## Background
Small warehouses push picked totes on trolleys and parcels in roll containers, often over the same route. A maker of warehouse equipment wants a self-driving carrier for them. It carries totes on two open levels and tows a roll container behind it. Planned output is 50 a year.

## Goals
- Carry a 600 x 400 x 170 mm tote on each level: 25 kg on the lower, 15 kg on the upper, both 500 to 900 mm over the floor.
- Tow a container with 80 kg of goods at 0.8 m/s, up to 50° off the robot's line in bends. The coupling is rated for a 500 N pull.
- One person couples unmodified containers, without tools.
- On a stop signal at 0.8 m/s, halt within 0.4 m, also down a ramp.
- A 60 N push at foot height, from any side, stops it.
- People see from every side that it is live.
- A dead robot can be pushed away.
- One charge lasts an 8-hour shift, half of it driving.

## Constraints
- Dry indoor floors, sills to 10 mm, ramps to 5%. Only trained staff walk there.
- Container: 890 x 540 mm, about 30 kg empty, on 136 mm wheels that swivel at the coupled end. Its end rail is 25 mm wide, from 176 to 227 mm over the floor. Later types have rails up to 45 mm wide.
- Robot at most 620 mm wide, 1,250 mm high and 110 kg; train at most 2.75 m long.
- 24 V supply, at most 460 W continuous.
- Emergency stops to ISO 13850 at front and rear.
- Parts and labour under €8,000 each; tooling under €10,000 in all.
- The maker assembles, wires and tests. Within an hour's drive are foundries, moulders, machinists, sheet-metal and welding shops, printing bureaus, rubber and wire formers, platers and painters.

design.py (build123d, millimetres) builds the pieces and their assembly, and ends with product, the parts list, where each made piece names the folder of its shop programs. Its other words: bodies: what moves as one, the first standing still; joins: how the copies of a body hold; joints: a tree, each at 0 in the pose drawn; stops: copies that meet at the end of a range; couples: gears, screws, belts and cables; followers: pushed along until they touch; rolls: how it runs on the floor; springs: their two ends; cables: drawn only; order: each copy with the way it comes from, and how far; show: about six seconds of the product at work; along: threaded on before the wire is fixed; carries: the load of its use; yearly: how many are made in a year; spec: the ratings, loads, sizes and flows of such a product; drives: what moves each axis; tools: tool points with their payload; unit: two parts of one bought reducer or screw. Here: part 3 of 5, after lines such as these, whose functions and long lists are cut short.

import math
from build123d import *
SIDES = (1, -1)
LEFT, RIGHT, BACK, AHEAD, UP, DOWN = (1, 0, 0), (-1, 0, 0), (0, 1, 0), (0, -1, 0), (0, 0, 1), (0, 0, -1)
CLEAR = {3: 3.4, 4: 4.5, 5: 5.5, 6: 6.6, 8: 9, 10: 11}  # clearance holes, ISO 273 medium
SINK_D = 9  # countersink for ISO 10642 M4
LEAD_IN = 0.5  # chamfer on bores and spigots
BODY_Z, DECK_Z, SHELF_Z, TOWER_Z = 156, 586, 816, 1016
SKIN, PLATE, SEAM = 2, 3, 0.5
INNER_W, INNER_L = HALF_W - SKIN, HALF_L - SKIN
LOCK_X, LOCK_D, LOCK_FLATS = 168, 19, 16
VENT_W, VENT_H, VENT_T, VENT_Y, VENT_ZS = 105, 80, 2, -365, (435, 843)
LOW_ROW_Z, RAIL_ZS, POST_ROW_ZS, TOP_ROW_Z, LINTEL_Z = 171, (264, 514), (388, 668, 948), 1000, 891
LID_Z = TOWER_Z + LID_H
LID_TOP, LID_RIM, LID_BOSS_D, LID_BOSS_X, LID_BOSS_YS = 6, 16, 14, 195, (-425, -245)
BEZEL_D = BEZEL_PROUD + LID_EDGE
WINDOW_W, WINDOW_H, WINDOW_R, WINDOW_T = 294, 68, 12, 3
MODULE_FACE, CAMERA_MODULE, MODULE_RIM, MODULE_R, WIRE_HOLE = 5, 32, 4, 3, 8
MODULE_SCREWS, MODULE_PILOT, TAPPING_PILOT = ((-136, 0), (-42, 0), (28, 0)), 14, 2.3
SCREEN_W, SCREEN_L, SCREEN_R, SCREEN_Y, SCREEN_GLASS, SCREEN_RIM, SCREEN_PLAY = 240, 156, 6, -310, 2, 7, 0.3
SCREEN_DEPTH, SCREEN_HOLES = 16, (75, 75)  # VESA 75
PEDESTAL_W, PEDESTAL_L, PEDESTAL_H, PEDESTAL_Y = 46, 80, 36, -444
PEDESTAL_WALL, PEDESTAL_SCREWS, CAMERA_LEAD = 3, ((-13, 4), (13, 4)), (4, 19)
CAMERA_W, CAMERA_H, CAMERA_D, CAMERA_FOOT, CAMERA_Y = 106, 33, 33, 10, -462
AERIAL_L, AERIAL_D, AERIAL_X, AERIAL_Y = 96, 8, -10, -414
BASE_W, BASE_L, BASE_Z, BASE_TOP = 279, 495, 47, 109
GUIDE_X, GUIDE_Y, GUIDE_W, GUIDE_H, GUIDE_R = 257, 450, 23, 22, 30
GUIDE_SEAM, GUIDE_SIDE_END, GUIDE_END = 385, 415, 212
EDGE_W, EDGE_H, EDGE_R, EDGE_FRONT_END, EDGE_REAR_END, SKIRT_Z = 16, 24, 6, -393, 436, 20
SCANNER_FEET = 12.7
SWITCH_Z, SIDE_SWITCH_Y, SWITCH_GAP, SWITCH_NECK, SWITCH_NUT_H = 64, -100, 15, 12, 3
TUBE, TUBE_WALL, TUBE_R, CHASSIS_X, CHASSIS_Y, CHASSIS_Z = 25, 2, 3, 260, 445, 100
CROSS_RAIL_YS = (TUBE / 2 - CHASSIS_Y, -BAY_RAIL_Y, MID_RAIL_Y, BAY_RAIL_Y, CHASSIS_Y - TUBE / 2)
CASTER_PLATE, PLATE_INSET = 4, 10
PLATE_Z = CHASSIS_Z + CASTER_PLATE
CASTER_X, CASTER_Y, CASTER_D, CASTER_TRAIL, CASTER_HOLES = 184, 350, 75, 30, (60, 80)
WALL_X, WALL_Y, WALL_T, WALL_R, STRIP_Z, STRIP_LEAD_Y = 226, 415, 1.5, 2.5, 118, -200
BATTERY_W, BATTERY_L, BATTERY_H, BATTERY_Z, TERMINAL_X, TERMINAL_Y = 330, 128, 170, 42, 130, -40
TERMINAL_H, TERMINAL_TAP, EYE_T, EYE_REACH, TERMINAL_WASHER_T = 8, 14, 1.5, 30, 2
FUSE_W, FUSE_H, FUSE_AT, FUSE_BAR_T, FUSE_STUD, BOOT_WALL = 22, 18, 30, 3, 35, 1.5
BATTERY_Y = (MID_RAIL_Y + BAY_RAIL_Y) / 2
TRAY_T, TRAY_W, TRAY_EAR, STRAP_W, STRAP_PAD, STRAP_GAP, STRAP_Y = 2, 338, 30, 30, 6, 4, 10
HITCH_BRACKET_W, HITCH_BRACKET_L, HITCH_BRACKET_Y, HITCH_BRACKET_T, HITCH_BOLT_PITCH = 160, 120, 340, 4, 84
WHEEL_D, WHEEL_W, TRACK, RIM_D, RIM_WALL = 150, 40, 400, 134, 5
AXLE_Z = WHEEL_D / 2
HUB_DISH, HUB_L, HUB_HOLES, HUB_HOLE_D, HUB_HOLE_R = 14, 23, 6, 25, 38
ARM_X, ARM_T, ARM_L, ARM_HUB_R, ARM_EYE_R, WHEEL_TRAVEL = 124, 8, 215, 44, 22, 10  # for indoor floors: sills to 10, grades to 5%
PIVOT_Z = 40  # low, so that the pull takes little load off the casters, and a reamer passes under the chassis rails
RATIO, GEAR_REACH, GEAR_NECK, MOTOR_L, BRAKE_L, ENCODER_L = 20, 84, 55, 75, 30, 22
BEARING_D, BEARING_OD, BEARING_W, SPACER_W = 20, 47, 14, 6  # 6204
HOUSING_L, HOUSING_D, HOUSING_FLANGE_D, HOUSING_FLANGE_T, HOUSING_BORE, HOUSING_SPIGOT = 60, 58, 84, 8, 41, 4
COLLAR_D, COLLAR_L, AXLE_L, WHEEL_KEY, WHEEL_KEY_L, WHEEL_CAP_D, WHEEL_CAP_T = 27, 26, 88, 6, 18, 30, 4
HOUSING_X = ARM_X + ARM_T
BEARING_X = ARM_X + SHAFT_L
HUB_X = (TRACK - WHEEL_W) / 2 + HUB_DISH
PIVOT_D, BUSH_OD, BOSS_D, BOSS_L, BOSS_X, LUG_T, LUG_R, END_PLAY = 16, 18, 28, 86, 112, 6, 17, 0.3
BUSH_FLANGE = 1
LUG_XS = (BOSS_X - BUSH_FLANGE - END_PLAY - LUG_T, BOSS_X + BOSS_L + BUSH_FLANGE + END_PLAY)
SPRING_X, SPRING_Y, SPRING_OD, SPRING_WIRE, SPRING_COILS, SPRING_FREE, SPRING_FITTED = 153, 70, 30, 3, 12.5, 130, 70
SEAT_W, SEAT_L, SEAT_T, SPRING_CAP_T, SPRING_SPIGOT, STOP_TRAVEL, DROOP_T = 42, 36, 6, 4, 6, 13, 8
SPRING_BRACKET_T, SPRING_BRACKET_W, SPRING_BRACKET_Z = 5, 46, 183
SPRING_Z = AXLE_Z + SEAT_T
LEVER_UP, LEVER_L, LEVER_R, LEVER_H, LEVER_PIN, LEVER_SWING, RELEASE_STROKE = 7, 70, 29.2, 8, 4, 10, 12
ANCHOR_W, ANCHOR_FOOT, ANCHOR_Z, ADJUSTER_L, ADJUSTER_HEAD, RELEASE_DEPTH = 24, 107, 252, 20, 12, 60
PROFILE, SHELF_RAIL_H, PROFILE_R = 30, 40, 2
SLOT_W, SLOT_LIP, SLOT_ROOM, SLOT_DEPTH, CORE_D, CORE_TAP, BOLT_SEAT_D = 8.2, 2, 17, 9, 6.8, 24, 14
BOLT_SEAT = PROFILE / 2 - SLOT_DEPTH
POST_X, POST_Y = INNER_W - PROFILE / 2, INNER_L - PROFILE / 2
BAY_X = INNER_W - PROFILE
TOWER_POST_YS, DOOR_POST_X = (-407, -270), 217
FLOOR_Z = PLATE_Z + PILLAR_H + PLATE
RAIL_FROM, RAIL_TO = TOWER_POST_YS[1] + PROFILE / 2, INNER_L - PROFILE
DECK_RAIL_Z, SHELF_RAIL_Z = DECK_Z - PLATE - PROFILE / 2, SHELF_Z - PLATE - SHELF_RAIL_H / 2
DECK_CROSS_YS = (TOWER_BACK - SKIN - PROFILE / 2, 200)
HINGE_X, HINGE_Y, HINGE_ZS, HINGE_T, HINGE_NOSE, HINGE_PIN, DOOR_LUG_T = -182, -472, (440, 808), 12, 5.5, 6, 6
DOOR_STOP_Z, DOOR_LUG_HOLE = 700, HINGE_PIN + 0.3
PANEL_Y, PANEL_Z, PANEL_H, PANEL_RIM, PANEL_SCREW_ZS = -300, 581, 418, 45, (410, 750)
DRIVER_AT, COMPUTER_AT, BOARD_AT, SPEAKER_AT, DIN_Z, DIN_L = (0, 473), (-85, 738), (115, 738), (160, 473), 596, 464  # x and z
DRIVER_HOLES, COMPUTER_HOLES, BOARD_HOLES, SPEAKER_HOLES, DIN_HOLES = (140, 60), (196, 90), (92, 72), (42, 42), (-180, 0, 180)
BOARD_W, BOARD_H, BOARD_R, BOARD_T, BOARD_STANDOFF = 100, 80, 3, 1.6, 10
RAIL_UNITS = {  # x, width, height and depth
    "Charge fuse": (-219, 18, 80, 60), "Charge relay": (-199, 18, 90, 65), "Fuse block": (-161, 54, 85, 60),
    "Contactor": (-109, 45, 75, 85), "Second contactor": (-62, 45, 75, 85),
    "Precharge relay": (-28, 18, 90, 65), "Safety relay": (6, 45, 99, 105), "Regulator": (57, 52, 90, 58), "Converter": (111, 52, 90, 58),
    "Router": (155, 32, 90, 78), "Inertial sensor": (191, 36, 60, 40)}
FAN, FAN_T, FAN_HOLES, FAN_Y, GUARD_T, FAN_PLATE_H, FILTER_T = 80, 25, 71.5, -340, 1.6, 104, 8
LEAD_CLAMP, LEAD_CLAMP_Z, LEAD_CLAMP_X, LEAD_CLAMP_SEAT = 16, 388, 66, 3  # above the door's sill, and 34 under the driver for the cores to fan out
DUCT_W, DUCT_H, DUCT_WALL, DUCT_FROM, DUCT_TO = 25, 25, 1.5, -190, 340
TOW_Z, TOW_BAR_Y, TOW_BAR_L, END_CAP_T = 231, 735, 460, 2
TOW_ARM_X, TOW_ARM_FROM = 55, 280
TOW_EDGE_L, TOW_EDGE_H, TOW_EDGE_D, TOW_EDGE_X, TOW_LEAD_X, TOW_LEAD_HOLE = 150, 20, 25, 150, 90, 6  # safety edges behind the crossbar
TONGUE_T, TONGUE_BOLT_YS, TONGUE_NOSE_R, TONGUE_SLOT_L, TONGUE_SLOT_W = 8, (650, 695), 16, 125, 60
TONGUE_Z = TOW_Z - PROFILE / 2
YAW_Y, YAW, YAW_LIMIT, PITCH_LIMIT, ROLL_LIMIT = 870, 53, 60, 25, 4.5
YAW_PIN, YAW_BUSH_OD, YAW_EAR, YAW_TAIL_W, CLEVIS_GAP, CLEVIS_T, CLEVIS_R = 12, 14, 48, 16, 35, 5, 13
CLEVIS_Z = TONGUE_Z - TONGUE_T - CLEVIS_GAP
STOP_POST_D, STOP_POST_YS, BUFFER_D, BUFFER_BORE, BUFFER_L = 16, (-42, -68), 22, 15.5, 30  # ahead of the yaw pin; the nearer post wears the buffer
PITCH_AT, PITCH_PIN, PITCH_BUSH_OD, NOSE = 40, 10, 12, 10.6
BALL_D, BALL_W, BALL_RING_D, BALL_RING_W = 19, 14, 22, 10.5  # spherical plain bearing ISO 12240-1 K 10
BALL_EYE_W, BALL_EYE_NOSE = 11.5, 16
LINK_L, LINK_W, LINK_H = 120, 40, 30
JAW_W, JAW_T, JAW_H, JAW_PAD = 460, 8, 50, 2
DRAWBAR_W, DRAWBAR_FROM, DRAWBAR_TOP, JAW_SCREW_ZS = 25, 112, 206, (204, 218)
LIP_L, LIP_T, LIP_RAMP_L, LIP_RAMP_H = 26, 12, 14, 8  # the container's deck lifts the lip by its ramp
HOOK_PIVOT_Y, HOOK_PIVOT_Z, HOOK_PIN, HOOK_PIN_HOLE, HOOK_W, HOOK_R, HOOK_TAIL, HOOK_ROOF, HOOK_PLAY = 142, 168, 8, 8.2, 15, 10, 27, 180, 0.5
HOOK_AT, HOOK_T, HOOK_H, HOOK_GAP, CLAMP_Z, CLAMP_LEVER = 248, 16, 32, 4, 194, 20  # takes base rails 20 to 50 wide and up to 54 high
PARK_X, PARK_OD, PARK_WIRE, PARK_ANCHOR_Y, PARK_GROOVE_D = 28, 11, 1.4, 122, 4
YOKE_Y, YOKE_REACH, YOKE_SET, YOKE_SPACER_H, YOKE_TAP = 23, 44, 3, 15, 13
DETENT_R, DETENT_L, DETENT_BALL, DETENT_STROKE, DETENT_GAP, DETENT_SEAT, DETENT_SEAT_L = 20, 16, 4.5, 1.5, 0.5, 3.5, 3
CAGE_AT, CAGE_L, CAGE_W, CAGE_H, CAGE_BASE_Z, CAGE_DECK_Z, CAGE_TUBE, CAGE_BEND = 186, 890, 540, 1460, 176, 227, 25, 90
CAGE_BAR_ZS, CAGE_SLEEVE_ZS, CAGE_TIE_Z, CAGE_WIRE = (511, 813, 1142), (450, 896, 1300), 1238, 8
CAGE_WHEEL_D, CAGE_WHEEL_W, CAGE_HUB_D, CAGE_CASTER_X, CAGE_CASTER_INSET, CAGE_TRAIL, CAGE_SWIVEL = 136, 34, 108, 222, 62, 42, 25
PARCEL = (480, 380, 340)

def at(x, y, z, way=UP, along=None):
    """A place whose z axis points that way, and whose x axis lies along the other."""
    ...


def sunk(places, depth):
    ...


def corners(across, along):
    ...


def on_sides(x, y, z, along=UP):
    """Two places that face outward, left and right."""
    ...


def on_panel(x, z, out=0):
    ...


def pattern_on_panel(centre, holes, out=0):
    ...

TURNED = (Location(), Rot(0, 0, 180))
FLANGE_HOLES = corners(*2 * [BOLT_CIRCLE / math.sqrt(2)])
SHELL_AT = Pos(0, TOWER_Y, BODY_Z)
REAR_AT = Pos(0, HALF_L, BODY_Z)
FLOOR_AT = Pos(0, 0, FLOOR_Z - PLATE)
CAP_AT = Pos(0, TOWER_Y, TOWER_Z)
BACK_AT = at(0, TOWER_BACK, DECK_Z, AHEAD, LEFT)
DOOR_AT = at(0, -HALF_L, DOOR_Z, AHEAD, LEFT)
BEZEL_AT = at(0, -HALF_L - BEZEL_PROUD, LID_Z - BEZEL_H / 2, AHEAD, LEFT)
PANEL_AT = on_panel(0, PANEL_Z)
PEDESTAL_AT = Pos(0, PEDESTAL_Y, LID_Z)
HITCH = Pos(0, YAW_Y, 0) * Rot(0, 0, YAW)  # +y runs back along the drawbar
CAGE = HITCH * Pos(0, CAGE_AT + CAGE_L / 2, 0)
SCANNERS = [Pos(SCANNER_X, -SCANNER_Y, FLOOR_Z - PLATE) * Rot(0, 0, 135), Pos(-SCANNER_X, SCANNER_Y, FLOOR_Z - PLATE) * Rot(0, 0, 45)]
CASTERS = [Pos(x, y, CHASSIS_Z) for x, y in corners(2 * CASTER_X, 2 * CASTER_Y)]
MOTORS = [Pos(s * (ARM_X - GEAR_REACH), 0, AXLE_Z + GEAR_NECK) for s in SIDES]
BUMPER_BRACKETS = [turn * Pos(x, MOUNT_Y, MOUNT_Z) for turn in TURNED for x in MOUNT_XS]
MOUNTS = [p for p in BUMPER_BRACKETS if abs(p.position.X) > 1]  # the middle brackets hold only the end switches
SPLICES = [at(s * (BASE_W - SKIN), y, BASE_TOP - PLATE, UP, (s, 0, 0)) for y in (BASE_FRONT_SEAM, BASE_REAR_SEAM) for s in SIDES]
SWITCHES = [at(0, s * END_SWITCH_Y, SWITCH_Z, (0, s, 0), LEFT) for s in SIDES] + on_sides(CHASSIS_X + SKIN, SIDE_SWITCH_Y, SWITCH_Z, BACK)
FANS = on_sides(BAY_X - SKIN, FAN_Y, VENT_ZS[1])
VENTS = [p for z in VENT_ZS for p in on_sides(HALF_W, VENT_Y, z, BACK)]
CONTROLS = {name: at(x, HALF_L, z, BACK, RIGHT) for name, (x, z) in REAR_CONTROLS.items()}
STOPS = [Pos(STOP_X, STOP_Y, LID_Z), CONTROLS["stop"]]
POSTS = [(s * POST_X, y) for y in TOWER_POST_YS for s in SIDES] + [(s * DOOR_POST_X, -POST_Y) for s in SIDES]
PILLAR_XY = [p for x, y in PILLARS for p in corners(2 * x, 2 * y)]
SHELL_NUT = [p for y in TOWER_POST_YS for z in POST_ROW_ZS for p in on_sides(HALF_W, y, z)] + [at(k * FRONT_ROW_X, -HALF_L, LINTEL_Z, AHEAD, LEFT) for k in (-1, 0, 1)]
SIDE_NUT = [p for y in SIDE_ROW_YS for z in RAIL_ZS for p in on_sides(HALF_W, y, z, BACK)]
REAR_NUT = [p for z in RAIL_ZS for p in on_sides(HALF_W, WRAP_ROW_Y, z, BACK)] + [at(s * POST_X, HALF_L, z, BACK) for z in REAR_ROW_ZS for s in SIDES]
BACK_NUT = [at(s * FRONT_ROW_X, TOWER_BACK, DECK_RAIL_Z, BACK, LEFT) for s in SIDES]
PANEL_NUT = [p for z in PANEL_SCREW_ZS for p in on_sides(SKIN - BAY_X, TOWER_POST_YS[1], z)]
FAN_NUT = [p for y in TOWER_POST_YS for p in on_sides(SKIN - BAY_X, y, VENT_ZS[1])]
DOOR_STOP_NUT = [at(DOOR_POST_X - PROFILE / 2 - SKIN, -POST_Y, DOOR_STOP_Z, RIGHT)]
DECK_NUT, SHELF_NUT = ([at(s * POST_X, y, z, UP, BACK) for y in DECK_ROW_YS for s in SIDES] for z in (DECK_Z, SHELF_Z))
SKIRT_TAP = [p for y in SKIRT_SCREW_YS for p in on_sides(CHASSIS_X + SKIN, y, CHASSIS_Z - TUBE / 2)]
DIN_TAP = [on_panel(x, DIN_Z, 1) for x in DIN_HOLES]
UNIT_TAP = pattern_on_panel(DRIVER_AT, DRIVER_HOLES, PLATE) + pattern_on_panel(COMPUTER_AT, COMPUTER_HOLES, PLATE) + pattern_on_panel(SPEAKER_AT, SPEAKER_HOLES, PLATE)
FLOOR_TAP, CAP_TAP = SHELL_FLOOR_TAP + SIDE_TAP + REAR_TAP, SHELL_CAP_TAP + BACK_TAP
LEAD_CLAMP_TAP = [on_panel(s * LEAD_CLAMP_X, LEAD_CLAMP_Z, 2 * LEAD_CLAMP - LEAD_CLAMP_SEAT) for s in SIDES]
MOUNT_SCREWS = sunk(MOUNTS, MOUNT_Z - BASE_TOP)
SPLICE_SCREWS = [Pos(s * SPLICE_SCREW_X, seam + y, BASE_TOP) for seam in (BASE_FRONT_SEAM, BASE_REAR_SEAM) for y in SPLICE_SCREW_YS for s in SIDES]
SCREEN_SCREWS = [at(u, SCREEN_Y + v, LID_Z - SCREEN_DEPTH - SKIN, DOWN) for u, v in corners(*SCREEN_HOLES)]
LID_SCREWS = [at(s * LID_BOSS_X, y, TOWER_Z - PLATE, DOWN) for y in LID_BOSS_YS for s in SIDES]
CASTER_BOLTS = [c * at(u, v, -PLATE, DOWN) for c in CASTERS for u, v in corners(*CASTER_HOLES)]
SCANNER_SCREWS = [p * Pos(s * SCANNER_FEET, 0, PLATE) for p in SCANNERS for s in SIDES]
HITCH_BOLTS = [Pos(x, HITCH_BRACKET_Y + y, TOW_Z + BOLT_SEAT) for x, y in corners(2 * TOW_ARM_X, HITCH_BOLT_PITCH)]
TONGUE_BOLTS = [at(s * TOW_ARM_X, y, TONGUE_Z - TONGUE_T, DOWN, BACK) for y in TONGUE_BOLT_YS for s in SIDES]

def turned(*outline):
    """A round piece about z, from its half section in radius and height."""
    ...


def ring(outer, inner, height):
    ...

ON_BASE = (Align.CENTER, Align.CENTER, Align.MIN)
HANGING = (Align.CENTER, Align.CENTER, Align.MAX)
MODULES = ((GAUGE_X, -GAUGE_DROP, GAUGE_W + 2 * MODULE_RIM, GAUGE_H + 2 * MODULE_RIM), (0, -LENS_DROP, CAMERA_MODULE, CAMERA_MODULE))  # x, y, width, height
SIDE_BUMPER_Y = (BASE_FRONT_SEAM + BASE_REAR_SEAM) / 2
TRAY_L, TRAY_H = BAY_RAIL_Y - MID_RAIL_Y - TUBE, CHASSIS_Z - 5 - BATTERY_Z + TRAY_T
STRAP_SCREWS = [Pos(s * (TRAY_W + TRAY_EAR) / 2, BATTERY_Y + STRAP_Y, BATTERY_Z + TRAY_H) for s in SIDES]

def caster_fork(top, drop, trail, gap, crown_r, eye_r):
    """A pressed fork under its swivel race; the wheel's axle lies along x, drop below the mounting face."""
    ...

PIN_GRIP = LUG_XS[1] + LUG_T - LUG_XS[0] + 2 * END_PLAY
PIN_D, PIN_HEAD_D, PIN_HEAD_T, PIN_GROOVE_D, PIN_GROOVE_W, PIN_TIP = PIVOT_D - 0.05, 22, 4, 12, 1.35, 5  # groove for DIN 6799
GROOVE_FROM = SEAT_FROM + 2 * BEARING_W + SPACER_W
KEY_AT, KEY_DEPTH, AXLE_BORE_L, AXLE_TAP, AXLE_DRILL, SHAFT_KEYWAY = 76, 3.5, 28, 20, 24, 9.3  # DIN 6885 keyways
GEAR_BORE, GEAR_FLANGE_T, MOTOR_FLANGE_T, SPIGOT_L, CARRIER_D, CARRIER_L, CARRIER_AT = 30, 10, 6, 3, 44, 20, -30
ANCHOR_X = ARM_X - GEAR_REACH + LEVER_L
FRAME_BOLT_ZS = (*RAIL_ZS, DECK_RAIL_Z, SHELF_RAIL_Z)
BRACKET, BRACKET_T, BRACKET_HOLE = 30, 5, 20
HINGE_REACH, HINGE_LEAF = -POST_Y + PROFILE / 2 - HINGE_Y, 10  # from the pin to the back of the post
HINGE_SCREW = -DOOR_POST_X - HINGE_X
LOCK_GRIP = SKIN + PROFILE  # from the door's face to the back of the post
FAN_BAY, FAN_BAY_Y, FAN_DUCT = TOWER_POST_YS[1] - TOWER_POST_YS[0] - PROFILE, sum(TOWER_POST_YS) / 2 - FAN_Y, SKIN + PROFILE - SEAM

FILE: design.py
def make_tongue():  # about the yaw pin
    root, wide, knee = TONGUE_BOLT_YS[0] - 15 - YAW_Y, TOW_ARM_X + PROFILE / 2, TOW_BAR_Y + PROFILE / 2 - YAW_Y
    flank = Vector(wide, knee)
    tangent = flank.normalized().rotate(Axis.Z, math.degrees(math.acos(TONGUE_NOSE_R / flank.length))) * TONGUE_NOSE_R
    half = [(wide, root), (wide, knee), (tangent.X, tangent.Y)]
    with BuildPart() as part:
        with BuildSketch() as plan:
            Polygon(*half, *[(-x, y) for x, y in half[::-1]], align=None)
            fillet([v for v in plan.vertices() if v.Y < 0], 10)
            Circle(TONGUE_NOSE_R)
            with Locations((0, root + 20 + TONGUE_SLOT_L / 2)):
                SlotOverall(TONGUE_SLOT_L, TONGUE_SLOT_W, rotation=90, mode=Mode.SUBTRACT)
            Circle(5, mode=Mode.SUBTRACT)
            with Locations((0, -DETENT_R)):
                Circle(DETENT_SEAT / 2, mode=Mode.SUBTRACT)
            with Locations(*[(0, y) for y in STOP_POST_YS]):
                Circle(4, mode=Mode.SUBTRACT)
            with Locations(*[(p.position.X, p.position.Y - YAW_Y) for p in TONGUE_BOLTS]):
                Circle(CLEAR[6] / 2, mode=Mode.SUBTRACT)
        extrude(amount=TONGUE_T)
    return part.part


def make_clevis_plate():  # steadies the lower ends of the yaw pin and of both stop posts
    with BuildPart() as part:
        with BuildSketch():
            with Locations((0, STOP_POST_YS[1] / 2)):
                SlotCenterToCenter(-STOP_POST_YS[1], 2 * CLEVIS_R, rotation=90)
            Circle(YAW_PIN / 2, mode=Mode.SUBTRACT)
            with Locations(*[(0, y) for y in STOP_POST_YS]):
                Circle(CLEAR[8] / 2, mode=Mode.SUBTRACT)
        extrude(amount=CLEVIS_T)
    return part.part


def make_stop_post():
    return ring(STOP_POST_D, CLEAR[8], CLEVIS_GAP)


def make_yaw_buffer():
    return ring(BUFFER_D, BUFFER_BORE, BUFFER_L)


YAW_BLOCK_H, YAW_BLOCK_Z = CLEVIS_GAP - 2 * (BUSH_FLANGE + END_PLAY), CLEVIS_Z + BUSH_FLANGE
PITCH_Z, PITCH_PINS = YAW_BLOCK_Z + YAW_BLOCK_H / 2, (PITCH_AT, PITCH_AT + LINK_L)
BALL_FORK, FORK_GAP = BALL_W + 0.1, DRAWBAR_W + 2 * (BUSH_FLANGE + END_PLAY)
BALL_ROOT = round(BALL_EYE_NOSE * math.cos(math.radians(PITCH_LIMIT)) + YAW_BLOCK_H / 2 * math.sin(math.radians(PITCH_LIMIT)), 1)  # stops the eye's corners both ways
FORK_ROOT, FORK_R = 70, 8  # the long fork takes the drawbar, and its ends stop on the jaw
JAW_BACK = CAGE_AT - JAW_PAD - JAW_T
CLAMP_Y = HOOK_PIVOT_Y - CLAMP_LEVER
YAW_EAR_W = round(-2 * STOP_POST_YS[0] * math.cos(math.radians(YAW_LIMIT)) - BUFFER_D, 1)  # an ear meets the buffer at each limit
DETENT_BORE_L = 12  # plain bore under the yaw detent's thread
YOKE_Z = YAW_BLOCK_Z + YAW_BLOCK_H + YOKE_SPACER_H
PARK_PULL = Vector(0, PARK_ANCHOR_Y - YOKE_REACH, PITCH_Z - YOKE_Z - PLATE)  # from the yoke's notch to the anchor on the link
PARK_L = PARK_PULL.length + PARK_GROOVE_D / 2


def yaw_block_outline():
    """A cross: two ears for the buffer, a tail ahead for the detent, and the ball's eye behind."""
    with BuildSketch() as outline:
        SlotOverall(2 * YAW_EAR, YAW_EAR_W)
        with Locations((0, -DETENT_R / 2)):
            SlotCenterToCenter(DETENT_R, YAW_TAIL_W, rotation=90)
        Rectangle(BALL_EYE_W, PITCH_AT + BALL_EYE_NOSE, align=(Align.CENTER, Align.MIN))
        fillet([v for v in outline.vertices() if abs(v.X) < YAW_TAIL_W and abs(v.Y) < YAW_EAR_W / 2 + 1], 9)
    return outline.sketch


def make_yaw_block():
    with BuildPart() as part:
        extrude(yaw_block_outline(), YAW_BLOCK_H, dir=UP)
        with Locations(at(0, 0, YAW_BLOCK_H), at(0, 0, 0, DOWN)):
            CounterSinkHole(YAW_BUSH_OD / 2, YAW_BUSH_OD / 2 + LEAD_IN, YAW_BLOCK_H, 90)
        with Locations(at(BALL_EYE_W / 2, PITCH_AT, YAW_BLOCK_H / 2, LEFT)):
            CounterSinkHole(BALL_RING_D / 2, BALL_RING_D / 2 + LEAD_IN, BALL_EYE_W, 90)
        with Locations(at(0, -DETENT_R, 0, DOWN)):
            CounterBoreHole(4, CLEAR[8] / 2, DETENT_BORE_L, YAW_BLOCK_H)
        with Locations((0, YOKE_Y, YAW_BLOCK_H)):
            Hole(2.5, YOKE_TAP)
    return part.part


def make_spring_yoke():  # y from the yaw pin; it is slid along its slot until the link lies level
    front, tip = YOKE_REACH - 1.5, PARK_X + 5
    half = [(6, YOKE_Y - YOKE_SET - 6), (6, YOKE_Y + 7), (PARK_X - 6, front), (tip, front), (tip, front + 6)]
    with BuildPart() as part:
        with BuildSketch() as plan:
            Polygon(*half, *[(-x, y) for x, y in half[::-1]], align=None)
            fillet(plan.vertices(), 2)
            with Locations((0, YOKE_Y)):
                SlotCenterToCenter(2 * YOKE_SET, CLEAR[5], rotation=90, mode=Mode.SUBTRACT)
            with Locations(*[(s * PARK_X, YOKE_REACH - 2) for s in SIDES]):
                Circle(2, mode=Mode.SUBTRACT)
        extrude(amount=PLATE)
    return part.part


def make_parking_spring():  # from the inside of one eye to that of the other; its coils are drawn as their envelope
    bore = PARK_OD / 2 - PARK_WIRE
    with BuildPart() as part:
        with Locations((0, 0, bore + 3)):
            add(ring(PARK_OD, 2 * bore, PARK_L - 2 * (bore + 3)))
        with Locations(at(0, 0, bore, LEFT), at(0, 0, PARK_L - bore, LEFT)):
            Torus(bore + PARK_WIRE / 2, PARK_WIRE / 2)
    return part.part


def make_spring_anchor():
    groove, neck = PARK_X - LINK_W / 2, PARK_GROOVE_D / 2
    with BuildPart() as part:
        add(hex_bolt(5, 6, 8, 3))
        add(turned((0, 0), (3, 0), (3, groove - 1), (neck, groove - 1), (neck, groove + 1), (3, groove + 1), (3, groove + 3), (0, groove + 3)))
    return part.part


def make_detent_body():  # z = 0 is its nose, whose rolled rim keeps the ball in
    with BuildPart() as part:
        Cylinder(4, DETENT_L, align=HANGING)
        with Locations((0, 0, (DETENT_STROKE - DETENT_BALL) / 2)):
            Cylinder(DETENT_BALL / 2 + 0.03, DETENT_STROKE, mode=Mode.SUBTRACT)
            with Locations(*[(0, 0, s * DETENT_STROKE / 2) for s in SIDES]):
                Sphere(DETENT_BALL / 2 + 0.03, mode=Mode.SUBTRACT)
        with BuildSketch(Plane.XY.offset(-DETENT_L)):
            RegularPolygon(2, 6, major_radius=False)
        extrude(amount=3, mode=Mode.SUBTRACT)
    return part.part


def make_detent_ball():  # z = 0 is its tip
    with BuildPart() as part:
        Sphere(DETENT_BALL / 2, align=HANGING)
    return part.part


def make_ball_ring():
    with BuildPart() as part:
        Cylinder(BALL_RING_D / 2 + 0.015, BALL_RING_W)
        Sphere(BALL_D / 2 + 0.04, mode=Mode.SUBTRACT)
    return part.part


def make_hitch_ball():
    with BuildPart() as part:
        Sphere(BALL_D / 2)
        Cylinder(BALL_D, BALL_W, mode=Mode.INTERSECT)
        Hole(PITCH_PIN / 2)
    return part.part

def make_pitch_link():  # about its middle, with a fork at each end
    with BuildPart() as part:
        Box(LINK_W, LINK_L + 2 * NOSE, LINK_H)
        with BuildSketch():
            with Locations((0, BALL_ROOT - LINK_L / 2)):
                Rectangle(BALL_FORK, LINK_L, align=(Align.CENTER, Align.MAX))
            with Locations((0, LINK_L / 2 - FORK_ROOT)):
                RectangleRounded(FORK_GAP, LINK_L, FORK_R, align=(Align.CENTER, Align.MIN))
        extrude(amount=LINK_H, both=True, mode=Mode.SUBTRACT)
        with Locations(*[at(0, s * LINK_L / 2, 0, LEFT) for s in SIDES]):
            Hole(PITCH_PIN / 2)
        with Locations(*on_sides(LINK_W / 2, PARK_ANCHOR_Y - PITCH_AT - LINK_L / 2, 0)):
            Hole(2.5, LINK_W / 2)
        with Locations(at(LINK_W / 2, LINK_L / 2 - DETENT_R, 0, LEFT)):
            Hole(4, LINK_W / 2)
    return part.part


def make_drawbar():  # y from the yaw pin, z from the floor; a slot from below takes the hook
    foot, top, tip = HOOK_PIVOT_Z - 12, CAGE_DECK_Z + LIP_T, CAGE_AT + LIP_L
    with BuildPart() as part:
        with BuildSketch(Plane.YZ) as side:
            Polygon((DRAWBAR_FROM, HOOK_ROOF), (HOOK_PIVOT_Y - 12, foot), (HOOK_PIVOT_Y + 12, foot), (JAW_BACK, CAGE_BASE_Z), (JAW_BACK, CAGE_DECK_Z),
                    (tip - LIP_RAMP_L, CAGE_DECK_Z), (tip, CAGE_DECK_Z + LIP_RAMP_H), (tip, top), (JAW_BACK - 8, top), (HOOK_PIVOT_Y + 6, DRAWBAR_TOP),
                    (DRAWBAR_FROM, DRAWBAR_TOP), align=None)
            fillet([v for v in side.vertices() if v.X < JAW_BACK - 1], 3)
            fillet([v for v in side.vertices() if v.X > CAGE_AT], 2)
            with Locations((PITCH_PINS[1], PITCH_Z)):
                Circle(PITCH_BUSH_OD / 2, mode=Mode.SUBTRACT)
            with Locations((HOOK_PIVOT_Y, HOOK_PIVOT_Z)):
                Circle(HOOK_PIN_HOLE / 2, mode=Mode.SUBTRACT)
        extrude(amount=DRAWBAR_W / 2, both=True)
        with Locations((0, HOOK_PIVOT_Y, HOOK_ROOF)):
            Box(HOOK_W + HOOK_PLAY, 100, 30, align=HANGING, mode=Mode.SUBTRACT)
        with Locations((0, CLAMP_Y, DRAWBAR_TOP)):
            Hole(5, DRAWBAR_TOP - HOOK_ROOF)
        with Locations(*[at(0, JAW_BACK, z, BACK) for z in JAW_SCREW_ZS]):
            Hole(2, 10)
        with Locations(at(DRAWBAR_W / 2, PITCH_PINS[1] - DETENT_R, PITCH_Z, LEFT)):
            Hole(DETENT_SEAT / 2, DETENT_SEAT_L)
    return part.part


def make_hook():  # about its pin; the clamp screw bears on its tail, and its own weight opens it
    post, back, arm, top = HOOK_AT - HOOK_PIVOT_Y, HOOK_AT + HOOK_T - HOOK_PIVOT_Y, CAGE_BASE_Z - HOOK_GAP - HOOK_PIVOT_Z, CAGE_BASE_Z + HOOK_H - HOOK_PIVOT_Z
    with BuildPart() as part:
        with BuildSketch(Plane.YZ) as side:
            Polygon((-HOOK_TAIL, 0), (-HOOK_TAIL, -HOOK_R), (back, -HOOK_R), (back, top), (post, top), (post, arm), (0, arm), (0, 0), align=None)
            fillet([v for v in side.vertices() if v.X >= post], 4)
            Circle(HOOK_R - 1)
            Circle(HOOK_PIN / 2, mode=Mode.SUBTRACT)
        extrude(amount=HOOK_W / 2, both=True)
        with Locations(at(0, back, CLAMP_Z - HOOK_PIVOT_Z, BACK)):
            Hole(4, HOOK_T)
    return part.part


def make_hook_pin():  # ISO 8742: the swell of its grooved middle holds it in the hook
    r, half = HOOK_PIN / 2, DRAWBAR_W // 2
    side = [(0, half), (r - 0.5, half), (r, half - 1), (r, half / 3 + 1), (r + 0.04, half / 3)]
    return turned(*[(u, -v) for u, v in side], *side[::-1])


def make_clamp_jaw():  # lies along the container's base rail, and holds it square to the drawbar
    with BuildPart() as part:
        Box(JAW_W, JAW_H, JAW_T, align=ON_BASE)
        with Locations(*[(0, CAGE_DECK_Z - JAW_H / 2 - z, JAW_T) for z in JAW_SCREW_ZS]):
            CounterSinkHole(CLEAR[4] / 2, SINK_D / 2, JAW_T, 90)
    return part.part


def make_jaw_pad():
    with BuildPart() as part:
        Box(JAW_W - 4, JAW_H - 4, JAW_PAD, align=ON_BASE)
    return part.part


CLAMP_SCREW_L, CLAMP_POINT, CLAMP_TIP_R, SPINDLE_L, SPINDLE_POINT, THRUST_PAD_H = 60, 7.5, 4, 60, 6, 9


def make_clamp_screw():  # worked from above, between robot and container
    with BuildPart() as part:
        Cylinder(CLAMP_TIP_R, CLAMP_SCREW_L, align=HANGING)
        fillet(part.edges().sort_by(Axis.Z)[0], CLAMP_TIP_R - 0.1)
        Cylinder(5, CLAMP_SCREW_L - CLAMP_POINT, align=HANGING)
        Cylinder(8, 22, align=ON_BASE)
        with Locations(at(0, 0, 16, LEFT)):
            Cylinder(4, 60)
    return part.part


def make_pad_spindle():  # DIN 6332; set once to the width of the rail
    with BuildPart() as part:
        Cylinder(3, SPINDLE_L, align=HANGING)
        Cylinder(4, SPINDLE_L - SPINDLE_POINT, align=HANGING)
        with BuildSketch():
            RegularPolygon(2, 6, major_radius=False)
        extrude(amount=-4, mode=Mode.SUBTRACT)
    return part.part


def make_thrust_pad():  # DIN 6311
    floor = THRUST_PAD_H - SPINDLE_POINT
    return turned((0, 0), (8, 0), (8, 4), (6, 5), (6, THRUST_PAD_H), (3, THRUST_PAD_H), (3, floor), (0, floor))


# ---------------------------------------------------------------- the work: a roll container with four parcels

def cage_side(width, wires):
    """A hoop of tube in the XZ plane, with upright wires between its legs and three flat bars on its -y side."""
    x, top = (width - CAGE_TUBE) / 2, CAGE_H - CAGE_TUBE / 2
    with BuildPart() as part:
        with BuildLine(Plane.XZ):
            FilletPolyline((-x, CAGE_DECK_Z - 2), (-x, top), (x, top), (x, CAGE_DECK_Z - 2), radius=CAGE_BEND)
        with BuildSketch(Plane.XY.offset(CAGE_DECK_Z - 2)):
            with Locations((-x, 0)):
                Circle(CAGE_TUBE / 2)
        sweep()
        with Locations((0, 0, CAGE_DECK_Z - 2)):
            with GridLocations(2 * x / (wires + 1), 0, wires, 1):
                Cylinder(CAGE_WIRE / 2, top - CAGE_DECK_Z, align=ON_BASE)
        with Locations(*[(0, -8, z) for z in CAGE_BAR_ZS]):
            Box(2 * x, 10, CAGE_TUBE)
    return part.part


def make_container():  # y along it, the robot toward -y; its tubes are solid and its sides fixed
    x, y, base = (CAGE_W - CAGE_TUBE) / 2 - 1, (CAGE_L - CAGE_TUBE) / 2 - 1, CAGE_DECK_Z - CAGE_BASE_Z
    end = cage_side(CAGE_W - 2 * CAGE_TUBE - 4, 3)
    with BuildPart() as part:
        with Locations((0, 0, CAGE_BASE_Z)):
            Box(CAGE_W, CAGE_L, base, align=ON_BASE)
            Box(CAGE_W - 2 * CAGE_TUBE, CAGE_L - 2 * CAGE_TUBE, base - 3, align=ON_BASE, mode=Mode.SUBTRACT)
            with Locations(*corners(2 * CAGE_CASTER_X, CAGE_L - 2 * CAGE_CASTER_INSET)):
                Box(84, 110, 8, align=HANGING)
        add(Pos(-x, 0) * Rot(0, 0, -90) * cage_side(CAGE_L - 2, 5))
        add(Pos(CAGE_TUBE, -y) * end)
        add(Pos(CAGE_TUBE, y) * Rot(0, 0, 180) * end)
        with Locations(*[(13 - x, s * y, z) for s in SIDES for z in CAGE_SLEEVE_ZS]):
            Box(56, 29, 72)  # hinge straps
        with Locations(at(x - 2, 0, CAGE_TIE_Z, BACK)):
            Cylinder(10, 2 * y)
        with Locations((CAGE_TUBE, y - 3, CAGE_BAR_ZS[2])):
            Box(230, 4, CAGE_H - CAGE_BAR_ZS[2] - 30, align=ON_BASE)  # label board
    return part.part


CAGE_FORK_Z = CAGE_BASE_Z - 8


def container_fork(trail):
    return caster_fork(0, CAGE_FORK_Z - CAGE_WHEEL_D / 2, trail, CAGE_WHEEL_W + 10, 34, 18)


def make_container_wheel():
    r, half, hub = CAGE_HUB_D / 2, CAGE_WHEEL_W / 2, CAGE_WHEEL_W / 2 + 4.8
    side = [(4.05, hub), (18, hub), (24, 6), (r - 12, 6), (r - 8, half), (r, half)]
    return turned(*[(u, -v) for u, v in side], *side[::-1])


def make_container_tyre():
    with BuildPart() as part:
        Cylinder(CAGE_WHEEL_D / 2, CAGE_WHEEL_W)
        fillet(part.edges().filter_by(GeomType.CIRCLE), 8)
        Hole(CAGE_HUB_D / 2)
    return part.part


def make_parcel():
    with BuildPart() as part:
        Box(*PARCEL, align=ON_BASE)
        fillet(part.edges(), 4)
        with BuildSketch(*on_sides(PARCEL[0] / 2, 0, PARCEL[2] - 110, BACK)):
            SlotOverall(70, 26)
        extrude(amount=-30, mode=Mode.SUBTRACT)
    return part.part


# ---------------------------------------------------------------- standard fasteners

CAP_HEADS = {3: (5.5, 3, 2.5), 4: (7, 4, 3), 5: (8.5, 5, 4), 6: (10, 6, 5), 8: (13, 8, 6)}  # across, high, key
BUTTON_HEADS = {3: (5.7, 1.65, 2), 4: (7.6, 2.2, 2.5), 6: (10.5, 3.3, 4), 8: (14, 4.4, 5)}


def socket_screw(d, length, head, key):
    with BuildPart() as part:
        add(turned((0, -length), (d / 2 - 0.1 * d, -length), (d / 2, 0.1 * d - length), *head, (0, head[-1][1])))
        with BuildSketch(Plane.XY.offset(head[-1][1])):
            RegularPolygon(key / 2, 6, major_radius=False)
        extrude(amount=-0.55 * key, mode=Mode.SUBTRACT)
    return part.part


def cap_screw(d, length, head=None):
    across, high, key = head or CAP_HEADS[d]
    return socket_screw(d, length, [(d / 2, 0), (across / 2, 0), (across / 2, 0.9 * high), (0.45 * across, high)], key)


def button_screw(d, length):
    across, high, key = BUTTON_HEADS[d]
    return socket_screw(d, length, [(d / 2, 0), (across / 2, 0), (across / 2, 0.15 * high), (0.4 * across, 0.6 * high), (0.62 * key, high)], key)


def countersunk_screw(length):  # M4
    return socket_screw(4, length, [(2, -2.48), (4.48, 0)], 2.5)


def nut(d, flats, height):
    with BuildPart() as part:
        with BuildSketch():
            RegularPolygon(flats / 2, 6, major_radius=False)
            Circle(d / 2, mode=Mode.SUBTRACT)
        extrude(amount=height)
    return part.part


def hex_bolt(d, length, flats, height):
    with BuildPart() as part:
        with BuildSketch():
            RegularPolygon(flats / 2, 6, major_radius=False)
        extrude(amount=height)
        Cylinder(d / 2, length, align=HANGING)
    return part.part


def shoulder_screw(d, length, thread_d, thread_l, head):  # ISO 7379
    with BuildPart() as part:
        add(cap_screw(thread_d, length + thread_l, head))
        Cylinder(d / 2 - 0.02, length, align=HANGING)
    return part.part


def make_hinge_pin():  # ISO 8741: the swell of its grooved end holds it in the hinge arm
    r, length = HINGE_PIN / 2, HINGE_T + DOOR_LUG_T
    return turned((0, 0), (r + 0.04, 0), (r + 0.04, length / 2), (r, length / 2 + 1), (r, length - 0.8), (r - 0.4, length), (0, length))


def make_e_clip():
    with BuildPart() as part:
        add(ring(23, PIN_GROOVE_D, 1.3))
        Box(23, 10.4, 4, align=(Align.MIN, Align.CENTER, Align.CENTER), mode=Mode.SUBTRACT)
    return part.part


# ---------------------------------------------------------------- where each copy stands; left before right

def flat_pair(x, t, y, z):
    """A flat piece of thickness t on each side, its inner face x from the middle."""
    return [at(u, y, z, LEFT, BACK) for u in (x, -x - t)]


def on_axle(x):
    return on_sides(x, 0, AXLE_Z)


def on_spring(z, way=UP):
    return [at(s * SPRING_X, SPRING_Y, z, way, (s, 0, 0)) for s in SIDES]


def on_pivot(x, way=1):
    return [at(s * x, -ARM_L, PIVOT_Z, (s * way, 0, 0)) for s in SIDES]


def along_sides(z):
    return [at(s * POST_X, RAIL_FROM, z, BACK, (s, 0, 0)) for s in SIDES]


BRACKETS = [at(s * BAY_X, POST_Y, SHELF_RAIL_Z - SHELF_RAIL_H / 2, UP, (-s, 0, 0)) for s in SIDES]
BRACKET_SCREWS = [b * p for b in BRACKETS for p in (at(BRACKET_HOLE, 0, -BRACKET_T, DOWN), at(BRACKET_T, 0, -BRACKET_HOLE, LEFT))]
HINGE_ARMS = [Pos(HINGE_X, HINGE_Y, z) for z in (HINGE_ZS[0] - HINGE_T, HINGE_ZS[1])]
HINGE_SCREWS = [p * at(HINGE_SCREW, HINGE_REACH + HINGE_LEAF, HINGE_T / 2, BACK) for p in HINGE_ARMS]
SIDE_BOLTS = [at(s * POST_X, y + way[1] * BOLT_SEAT, z, way) for z in FRAME_BOLT_ZS for s in SIDES for y, way in ((TOWER_POST_YS[1], AHEAD), (POST_Y, BACK))]
CROSS_BOLTS = [p for y in DECK_CROSS_YS for p in on_sides(POST_X + BOLT_SEAT, y, DECK_RAIL_Z)] + on_sides(DOOR_POST_X + BOLT_SEAT, -POST_Y, LINTEL_Z)
TOW_BOLTS = [at(s * TOW_ARM_X, TOW_BAR_Y + BOLT_SEAT, TOW_Z, BACK) for s in SIDES]
FOOT_SCREWS = [at(x, y, FLOOR_Z - PLATE, DOWN) for x, y in POSTS + [(s * POST_X, POST_Y) for s in SIDES]]
CAP_SCREWS = [Pos(x, y, TOWER_Z) for x, y in POSTS]
PILLAR_SCREWS = [Pos(x, y, FLOOR_Z) for x, y in PILLAR_XY]
SKIN_NUT = SHELL_NUT + SIDE_NUT + REAR_NUT + BACK_NUT + PANEL_NUT + FAN_NUT + DOOR_STOP_NUT
LOCK = DOOR_AT * Pos(LOCK_X, 0, 0)
CAM_SCREW = LOCK * at(0, 0, -LOCK_GRIP - PLATE - 0.8, DOWN)
PITCH_AXES = [HITCH * at(0, y, PITCH_Z, LEFT) for y in PITCH_PINS]
HOOK_AXIS = HITCH * at(0, HOOK_PIVOT_Y, HOOK_PIVOT_Z, LEFT)
CLAMP = HITCH * Pos(0, CLAMP_Y, HOOK_PIVOT_Z + CLAMP_SCREW_L)
LEVERS = [motor * turn * Pos(0, 0, MOTOR_L + LEVER_UP) for motor, turn in zip(MOTORS, TURNED)]
ANCHORS = [turn * Pos(ANCHOR_X, 0, ANCHOR_Z) for turn in TURNED]
STOP_POSTS = [Pos(0, YAW_Y + y, CLEVIS_Z) for y in STOP_POST_YS]
DETENTS = [HITCH * Pos(0, -DETENT_R, TONGUE_Z - TONGUE_T - DETENT_GAP), HITCH * at(DRAWBAR_W / 2 + DETENT_GAP, PITCH_PINS[1] - DETENT_R, PITCH_Z, RIGHT)]
DETENT_TIPS = (DETENT_GAP, DETENT_GAP + (DETENT_BALL - math.sqrt(DETENT_BALL ** 2 - DETENT_SEAT ** 2)) / 2)  # one ball rides on the tongue, one sits in its seat
PARKING_SPRINGS = [HITCH * at(s * PARK_X, YOKE_REACH, YOKE_Z + PLATE, tuple(PARK_PULL), LEFT) for s in SIDES]
THRUST_PAD = HITCH * at(0, CAGE_AT + CAGE_TUBE, CLAMP_Z, BACK)
FAN_PLATES = on_sides(BAY_X - SKIN, FAN_Y, VENT_ZS[1], BACK)
FLOOR_CLINCH, CAP_CLINCH = ([p * at(0, 0, -SKIN - PLATE, DOWN) for p in screws] for screws in (FLOOR_TAP, CAP_TAP))
SEAT_TOP = SPRING_Z + SPRING_FITTED
DROOP_Z = AXLE_Z - STOP_TRAVEL - DROOP_T
CAGE_FORKS = [CAGE * Pos(s * CAGE_CASTER_X, end * (CAGE_L / 2 - CAGE_CASTER_INSET), CAGE_FORK_Z) * Rot(0, 0, turn) for end, turn in ((-1, CAGE_SWIVEL), (1, 0)) for s in SIDES]
CAGE_WHEELS = [p * at(0, trail, CAGE_WHEEL_D / 2 - CAGE_FORK_Z, LEFT) for p, trail in zip(CAGE_FORKS, (CAGE_TRAIL, CAGE_TRAIL, 0, 0))]
CASTER_WHEELS = [c * at(0, CASTER_TRAIL, CASTER_D / 2 - CHASSIS_Z, LEFT) for c in CASTERS]
MINUS_POST, PLUS_POST = (at(s * TERMINAL_X, BATTERY_Y + TERMINAL_Y, BATTERY_Z + BATTERY_H + TERMINAL_H, UP, way) for s, way in zip(SIDES, (RIGHT, BACK)))
FUSE = PLUS_POST * Pos(0, -FUSE_AT, FUSE_BAR_T)
CABLE_EYES = [MINUS_POST, FUSE * Pos(0, 0, FUSE_H)]
TERMINAL_WASHERS = [MINUS_POST * Pos(0, 0, EYE_T), PLUS_POST * Pos(0, 0, FUSE_BAR_T), FUSE * Pos(0, 0, FUSE_H + EYE_T)]
PANEL_CLINCH = [at(p.position.X, PANEL_Y + SKIN, p.position.Z, BACK) for p in DIN_TAP + UNIT_TAP + LEAD_CLAMP_TAP]
FAN_CLINCH = [p * Pos(u, v, SKIN) for p in FANS for u, v in corners(FAN_HOLES, FAN_HOLES)]
SCANNER_LEADS = [p * Pos(0, -SCANNER_FEET, PLATE) for p in SCANNERS]
STRIP_LEADS = [turn * at(WALL_T - WALL_X, STRIP_LEAD_Y, STRIP_Z, LEFT) for turn in TURNED]
BEARINGS = on_axle(BEARING_X) + on_axle(BEARING_X + BEARING_W + SPACER_W)

PLACES = {
    "Chassis rail": [at(s * (CHASSIS_X - TUBE / 2), 0, CHASSIS_Z - TUBE / 2, (0, s, 0), (s, 0, 0)) for s in SIDES],
    "Chassis cross rail": [at(0, y, CHASSIS_Z - TUBE / 2, LEFT) for y in CROSS_RAIL_YS],
    "Caster plate": [turn * Pos(0, CASTER_Y, CHASSIS_Z) for turn in TURNED],
    "Pillar": [Pos(x, y, PLATE_Z) for x, y in PILLAR_XY],
    "Gap wall": [turn * Pos(0, 0, PLATE_Z) for turn in TURNED],
    "Pivot lug": [p for x in LUG_XS for p in flat_pair(x, LUG_T, -ARM_L, PIVOT_Z)],
    "Spring bracket": [Pos(s * SPRING_X, SPRING_Y, SPRING_BRACKET_Z) for s in SIDES],
    "Hitch bracket": [Pos(0, HITCH_BRACKET_Y, TONGUE_Z)],
    "Weld nut": [p * at(0, 0, SLOT_DEPTH - PROFILE - HITCH_BRACKET_T, DOWN) for p in HITCH_BOLTS],
    "Bumper bracket": BUMPER_BRACKETS,
    "Battery tray": [Pos(0, BATTERY_Y, BATTERY_Z - TRAY_T)],
    "Battery": [Pos(0, BATTERY_Y, BATTERY_Z)],
    "Fuse holder": [PLUS_POST],
    "Main fuse": [FUSE],
    "Minus eye": CABLE_EYES[:1],
    "Plus eye": CABLE_EYES[1:],
    "Terminal washer": TERMINAL_WASHERS,
    "Minus bolt": sunk(TERMINAL_WASHERS[:1], -TERMINAL_WASHER_T),
    "Plus bolt": sunk(TERMINAL_WASHERS[1:2], -TERMINAL_WASHER_T),
    "Fuse nut": sunk(TERMINAL_WASHERS[2:], -TERMINAL_WASHER_T),
    "Terminal boot": sunk([FUSE], -FUSE_STUD),
    "Strap pad": [Pos(0, BATTERY_Y + STRAP_Y, BATTERY_Z + BATTERY_H + STRAP_GAP - STRAP_PAD)],
    "Battery strap": [Pos(0, BATTERY_Y + STRAP_Y, BATTERY_Z - TRAY_T + TRAY_H)],
    "Strap screw": STRAP_SCREWS,
    "Strap nut": [p * at(0, 0, -2 * TRAY_T, DOWN) for p in STRAP_SCREWS],
    "Caster top": CASTERS,
    "Caster fork": CASTERS,
    "Caster wheel": CASTER_WHEELS,
    "Caster bolt": CASTER_BOLTS,
    "Caster nut": [p * at(0, 0, -PLATE - CASTER_PLATE, DOWN) for p in CASTER_BOLTS],

    "Swing arm": flat_pair(ARM_X, ARM_T, 0, AXLE_Z),
    "Pivot boss": on_pivot(BOSS_X),
    "Pivot bush": on_pivot(BOSS_X, -1) + on_pivot(BOSS_X + BOSS_L),
    "Pivot pin": on_pivot(LUG_XS[0]),
    "Pivot clip": on_pivot(LUG_XS[0] + PIN_GRIP + 0.025),
    "Spring seat": on_spring(AXLE_Z),
    "Suspension spring": on_spring(SPRING_Z),
    "Spring cap": on_spring(SEAT_TOP),
    "Bump stop": on_spring(SPRING_Z + STOP_TRAVEL),
    "Droop stop": on_spring(DROOP_Z),
    "Droop washer": on_spring(DROOP_Z - 2),
    "Droop nut": on_spring(DROOP_Z - 2, DOWN),
    "Guide bolt": on_spring(SPRING_BRACKET_Z),
    "Preload nut": on_spring(SEAT_TOP + SPRING_CAP_T),
    "Guide nut": on_spring(SPRING_BRACKET_Z - SPRING_BRACKET_T, DOWN),
    "Bearing housing": on_axle(HOUSING_X),
    "Housing screw": [p * Pos(u, v, HOUSING_FLANGE_T) for p in on_axle(HOUSING_X) for u, v in FLANGE_HOLES],
    "Bearing inner ring": BEARINGS,
    "Bearing outer ring": BEARINGS,
    "Inner spacer": sunk(BEARINGS, -BEARING_W),
    "Outer spacer": on_axle(BEARING_X + BEARING_W),
    "Circlip": on_axle(HOUSING_X + GROOVE_FROM),
    "Axle": on_axle(BEARING_X - COLLAR_L),
    "Wheel key": [at(s * (BEARING_X - COLLAR_L + KEY_AT), 0, AXLE_Z + BEARING_D / 2 - KEY_DEPTH) for s in SIDES],
    "Wheel hub": on_axle(HUB_X),
    "Tyre": on_axle(TRACK / 2),
    "Wheel cap": on_axle(HUB_X + HUB_L),
    "Wheel lock washer": on_axle(HUB_X + HUB_L + WHEEL_CAP_T),
    "Wheel screw": on_axle(HUB_X + HUB_L + WHEEL_CAP_T + 2),
    "Gearbox case": on_axle(ARM_X),
    "Gearbox output": on_axle(ARM_X),
    "Gearbox input": MOTORS,
    "Motor stator": MOTORS,
    "Motor rotor": MOTORS,
    "Motor brake": sunk(MOTORS, -MOTOR_L),
    "Brake lever": LEVERS,
    "Cable anchor": ANCHORS,
    "Cable adjuster": ANCHORS,
    "Adjuster nut": ANCHORS,
    "Motor encoder": sunk(MOTORS, -MOTOR_L - BRAKE_L),
    "Motor screw": [p * Pos(u, v, MOTOR_FLANGE_T) for p in MOTORS for u, v in FLANGE_HOLES],

    "Skirt": flat_pair(CHASSIS_X, SKIN, 0, SKIRT_Z),
    "Rivet nut": sunk(SKIRT_TAP, SKIN),
    "Skirt screw": SKIRT_TAP,
    "Front band": [Pos(0, -BASE_L, BASE_Z)],
    "Front ledge": [Pos(0, -BASE_L, BASE_TOP - PLATE)],
    "Front sole": [Pos(0, -BASE_L, BASE_Z)],
    "Front safety edge": [Pos(0, -BASE_L, BASE_Z)],
    "Rear band": [at(0, BASE_L, BASE_Z, UP, RIGHT)],
    "Rear ledge": [at(0, BASE_L, BASE_TOP - PLATE, UP, RIGHT)],
    "Rear sole": [at(0, BASE_L, BASE_Z, UP, RIGHT)],
    "Rear safety edge": [at(0, BASE_L, BASE_Z, UP, RIGHT)],
    "Left bumper": [Pos(BASE_W, SIDE_BUMPER_Y, BASE_TOP)],
    "Right bumper": [at(-BASE_W, SIDE_BUMPER_Y, BASE_TOP, UP, RIGHT)],
    "Seam angle": SPLICES,
    "Mount foot": MOUNTS,
    "Bumper mount": MOUNTS,
    "Mount head": MOUNTS,
    "Mount nut": [p * at(0, 0, -SKIN, DOWN) for p in MOUNTS],
    "Ledge screw": MOUNT_SCREWS + SPLICE_SCREWS,
    "Bumper switch": SWITCHES,
    "Switch plunger": SWITCHES,
    "Switch nut": sunk(SWITCHES, SKIN + SWITCH_NUT_H) + SWITCHES,
    "Light strip": [turn * Pos(0, 0, STRIP_Z - 5) for turn in TURNED],
    "Wire bushing": STRIP_LEADS,
    "Scanner bushing": SCANNER_LEADS,
    "Side light guide": [turn * Pos(-GUIDE_X, SEAM - GUIDE_SEAM, BASE_TOP) for turn in TURNED],
    "End light guide": [turn * Pos(GUIDE_R - GUIDE_X, GUIDE_R - GUIDE_Y, BASE_TOP) for turn in TURNED],
    "Scanner": SCANNERS,
    "Scanner screw": SCANNER_SCREWS,

    "Floor tray": [FLOOR_AT],
    "Tower post": [at(x, y, FLOOR_Z, UP, AHEAD) for x, y in POSTS[:4]],
    "Door post": [at(s * DOOR_POST_X, -POST_Y, FLOOR_Z, UP, (s, 0, 0)) for s in SIDES],
    "Rear post": [at(s * POST_X, POST_Y, FLOOR_Z, UP, BACK) for s in SIDES],
    "Side rail": [p for z in RAIL_ZS for p in along_sides(z)],
    "Deck rail": along_sides(DECK_RAIL_Z),
    "Shelf rail": along_sides(SHELF_RAIL_Z),
    "Deck cross rail": [at(-BAY_X, y, DECK_RAIL_Z, LEFT, BACK) for y in DECK_CROSS_YS],
    "Shelf end rail": [at(-BAY_X, POST_Y, SHELF_RAIL_Z, LEFT, BACK)],
    "Lintel": [at(PROFILE / 2 - DOOR_POST_X, -POST_Y, LINTEL_Z, LEFT, BACK)],
    "Corner bracket": BRACKETS,
    "Tower cap": [CAP_AT],
    "Frame bolt": SIDE_BOLTS + CROSS_BOLTS + TOW_BOLTS,
    "Post screw": FOOT_SCREWS + CAP_SCREWS + PILLAR_SCREWS,
    "Bracket screw": BRACKET_SCREWS,
    "Hinge screw": HINGE_SCREWS,
    "Slot nut M4": sunk(SKIN_NUT, SKIN) + sunk(DECK_NUT + SHELF_NUT, PLATE),
    "Slot nut M6": sunk(BRACKET_SCREWS, BRACKET_T) + sunk(HINGE_SCREWS, HINGE_LEAF) + sunk(TONGUE_BOLTS, TONGUE_T),

    "Panel screw": SKIN_NUT + FLOOR_TAP + CAP_TAP + DIN_TAP + UNIT_TAP + SCREEN_SCREWS + LID_SCREWS + [CAM_SCREW],
    "Deck screw": DECK_NUT + SHELF_NUT,

    "Tower shell": [SHELL_AT],
    "Tower back": [BACK_AT],
    "Side panel": flat_pair(INNER_W, SKIN, 0, BODY_Z),
    "Rear panel": [REAR_AT],
    "Deck": [Pos(0, 0, DECK_Z - PLATE)],
    "Shelf": [Pos(0, 0, SHELF_Z - PLATE)],
    "Vent grille": VENTS,
    "Door": [DOOR_AT],
    "Door lug": [Pos(HINGE_X, HINGE_Y, z) for z in (HINGE_ZS[0], HINGE_ZS[1] - DOOR_LUG_T - 0.5)],
    "Hinge arm": HINGE_ARMS,
    "Hinge pin": [HINGE_ARMS[0], HINGE_ARMS[1] * at(0, 0, HINGE_T, DOWN)],
    "Door stop": [Pos(DOOR_POST_X - PROFILE / 2, -POST_Y, DOOR_STOP_Z)],
    "Door buffer": [at(DOOR_POST_X - PROFILE, PLATE - INNER_L, DOOR_STOP_Z, BACK)],
    "Lock barrel": [LOCK],
    "Lock plug": [LOCK],
    "Lock nut": [LOCK * at(0, 0, -SKIN, DOWN)],
    "Lock cam": sunk([LOCK], LOCK_GRIP),
    "Lock washer": sunk([CAM_SCREW], 0.8),

    "Lid": [CAP_AT],
    "Lid insert": sunk(LID_SCREWS, PLATE),
    "Bezel": [BEZEL_AT],
    "Window": sunk([BEZEL_AT], WINDOW_T),
    "Battery gauge": [BEZEL_AT * Pos(*MODULES[0][:2], -MODULE_FACE)],
    "Front camera": [BEZEL_AT * Pos(*MODULES[1][:2], -MODULE_FACE)],
    "Module plate": sunk([BEZEL_AT], BEZEL_D + SKIN),
    "Module screw": [BEZEL_AT * at(x, y, -BEZEL_D - SKIN, DOWN) for x, y in MODULE_SCREWS],
    "Screen": [Pos(0, SCREEN_Y, LID_Z)],
    "Screen clamp": [Pos(0, SCREEN_Y, LID_Z - SCREEN_DEPTH - SKIN)],
    "Camera pedestal": [PEDESTAL_AT],
    "Pedestal screw": [PEDESTAL_AT * at(u, v, -LID_TOP, DOWN) for u, v in PEDESTAL_SCREWS],
    "Camera bushing": [PEDESTAL_AT * Pos(*CAMERA_LEAD, PEDESTAL_H)],
    "Top camera": [Pos(0, CAMERA_Y, LID_Z + PEDESTAL_H)],
    "Camera screw": [at(0, CAMERA_Y, LID_Z + PEDESTAL_H - PEDESTAL_WALL, DOWN)],
    "Aerial": [Pos(AERIAL_X, AERIAL_Y, LID_Z + PEDESTAL_H)],
    "Aerial nut": [at(AERIAL_X, AERIAL_Y, LID_Z + PEDESTAL_H - PEDESTAL_WALL, DOWN)],
    "Stop ring": STOPS,
    "Stop collar": STOPS,
    "Stop button": sunk(STOPS, -20),
    "Reset button": [CONTROLS["reset"]],
    "Contact block": sunk(STOPS[:1], LID_TOP) + sunk([CONTROLS["stop"], CONTROLS["reset"]], SKIN),
    "Main switch knob": [CONTROLS["switch"]],
    "Main switch": sunk([CONTROLS["switch"]], SKIN),
    "Charge socket": [CONTROLS["charge"]],
    "Charge terminals": sunk([CONTROLS["charge"]], SKIN),
    "Release barrel": [CONTROLS["release"]],
    "Release handle": [CONTROLS["release"]],
    "Release nut": [CONTROLS["release"] * at(0, 0, -SKIN, DOWN)],

    "Electronics plate": [PANEL_AT],
    "Clinch nut": PANEL_CLINCH + FAN_CLINCH + FLOOR_CLINCH + CAP_CLINCH,
    "DIN rail": [on_panel(0, DIN_Z)],
    **{name: [on_panel(unit[0], DIN_Z)] for name, unit in RAIL_UNITS.items()},
    "Motor driver": [on_panel(*DRIVER_AT)],
    "Computer": [on_panel(*COMPUTER_AT)],
    "Speaker": [on_panel(*SPEAKER_AT)],
    "Board standoff": pattern_on_panel(BOARD_AT, BOARD_HOLES, -SKIN),
    "Motion board": [on_panel(*BOARD_AT, BOARD_STANDOFF - SKIN)],
    "Board screw": pattern_on_panel(BOARD_AT, BOARD_HOLES, BOARD_STANDOFF - SKIN + BOARD_T),
    "Cable duct": [at(s * (BAY_X - DUCT_W / 2), (DUCT_FROM + DUCT_TO) / 2, RAIL_ZS[0], UP, (s, 0, 0)) for s in SIDES],
    "Lead clamp": [at(0, PANEL_Y - LEAD_CLAMP, LEAD_CLAMP_Z, way, LEFT) for way in (BACK, AHEAD)],
    "Lead clamp screw": LEAD_CLAMP_TAP,
    "Fan plate": FAN_PLATES,
    "Filter mat": [p * Pos(FAN_BAY_Y, 0, SKIN + PROFILE / 2) for p in FAN_PLATES],
    "Fan": FANS,
    "Fan guard": sunk(FANS, FAN_T + GUARD_T),
    "Fan screw": [p * at(u, v, -FAN_T - GUARD_T, DOWN) for p in FANS for u, v in corners(FAN_HOLES, FAN_HOLES)],

    "Tow arm": [at(s * TOW_ARM_X, TOW_ARM_FROM, TOW_Z, BACK, UP) for s in SIDES],
    "Tow arm bolt": HITCH_BOLTS,
    "Tow crossbar": [at(-TOW_BAR_L / 2, TOW_BAR_Y, TOW_Z, LEFT, BACK)],
    "End cap": on_sides(TOW_BAR_L / 2, TOW_BAR_Y, TOW_Z),
    "Lead sleeve": [at(s * TOW_LEAD_X, TOW_BAR_Y + BOLT_SEAT, TOW_Z, BACK) for s in SIDES],
    "Tow safety edge": [at(s * TOW_EDGE_X, TOW_BAR_Y + PROFILE / 2, TOW_Z, BACK, LEFT) for s in SIDES],
    "Tongue": [Pos(0, YAW_Y, TONGUE_Z - TONGUE_T)],
    "Tongue bolt": TONGUE_BOLTS,
    "Stop post": STOP_POSTS,
    "Yaw buffer": sunk(STOP_POSTS[:1], (BUFFER_L - CLEVIS_GAP) / 2),
    "Clevis plate": [Pos(0, YAW_Y, CLEVIS_Z - CLEVIS_T)],
    "Clevis screw": [p * at(0, 0, -CLEVIS_T, DOWN) for p in STOP_POSTS],
    "Yaw pin": [at(0, YAW_Y, CLEVIS_Z - CLEVIS_T, DOWN)],
    "Yaw nut": [Pos(0, YAW_Y, TONGUE_Z)],
    "Yaw block": [HITCH * Pos(0, 0, YAW_BLOCK_Z)],
    "Yaw bush": [at(0, YAW_Y, YAW_BLOCK_Z, DOWN), at(0, YAW_Y, YAW_BLOCK_Z + YAW_BLOCK_H)],
    "Ball ring": PITCH_AXES[:1],
    "Hitch ball": PITCH_AXES[:1],
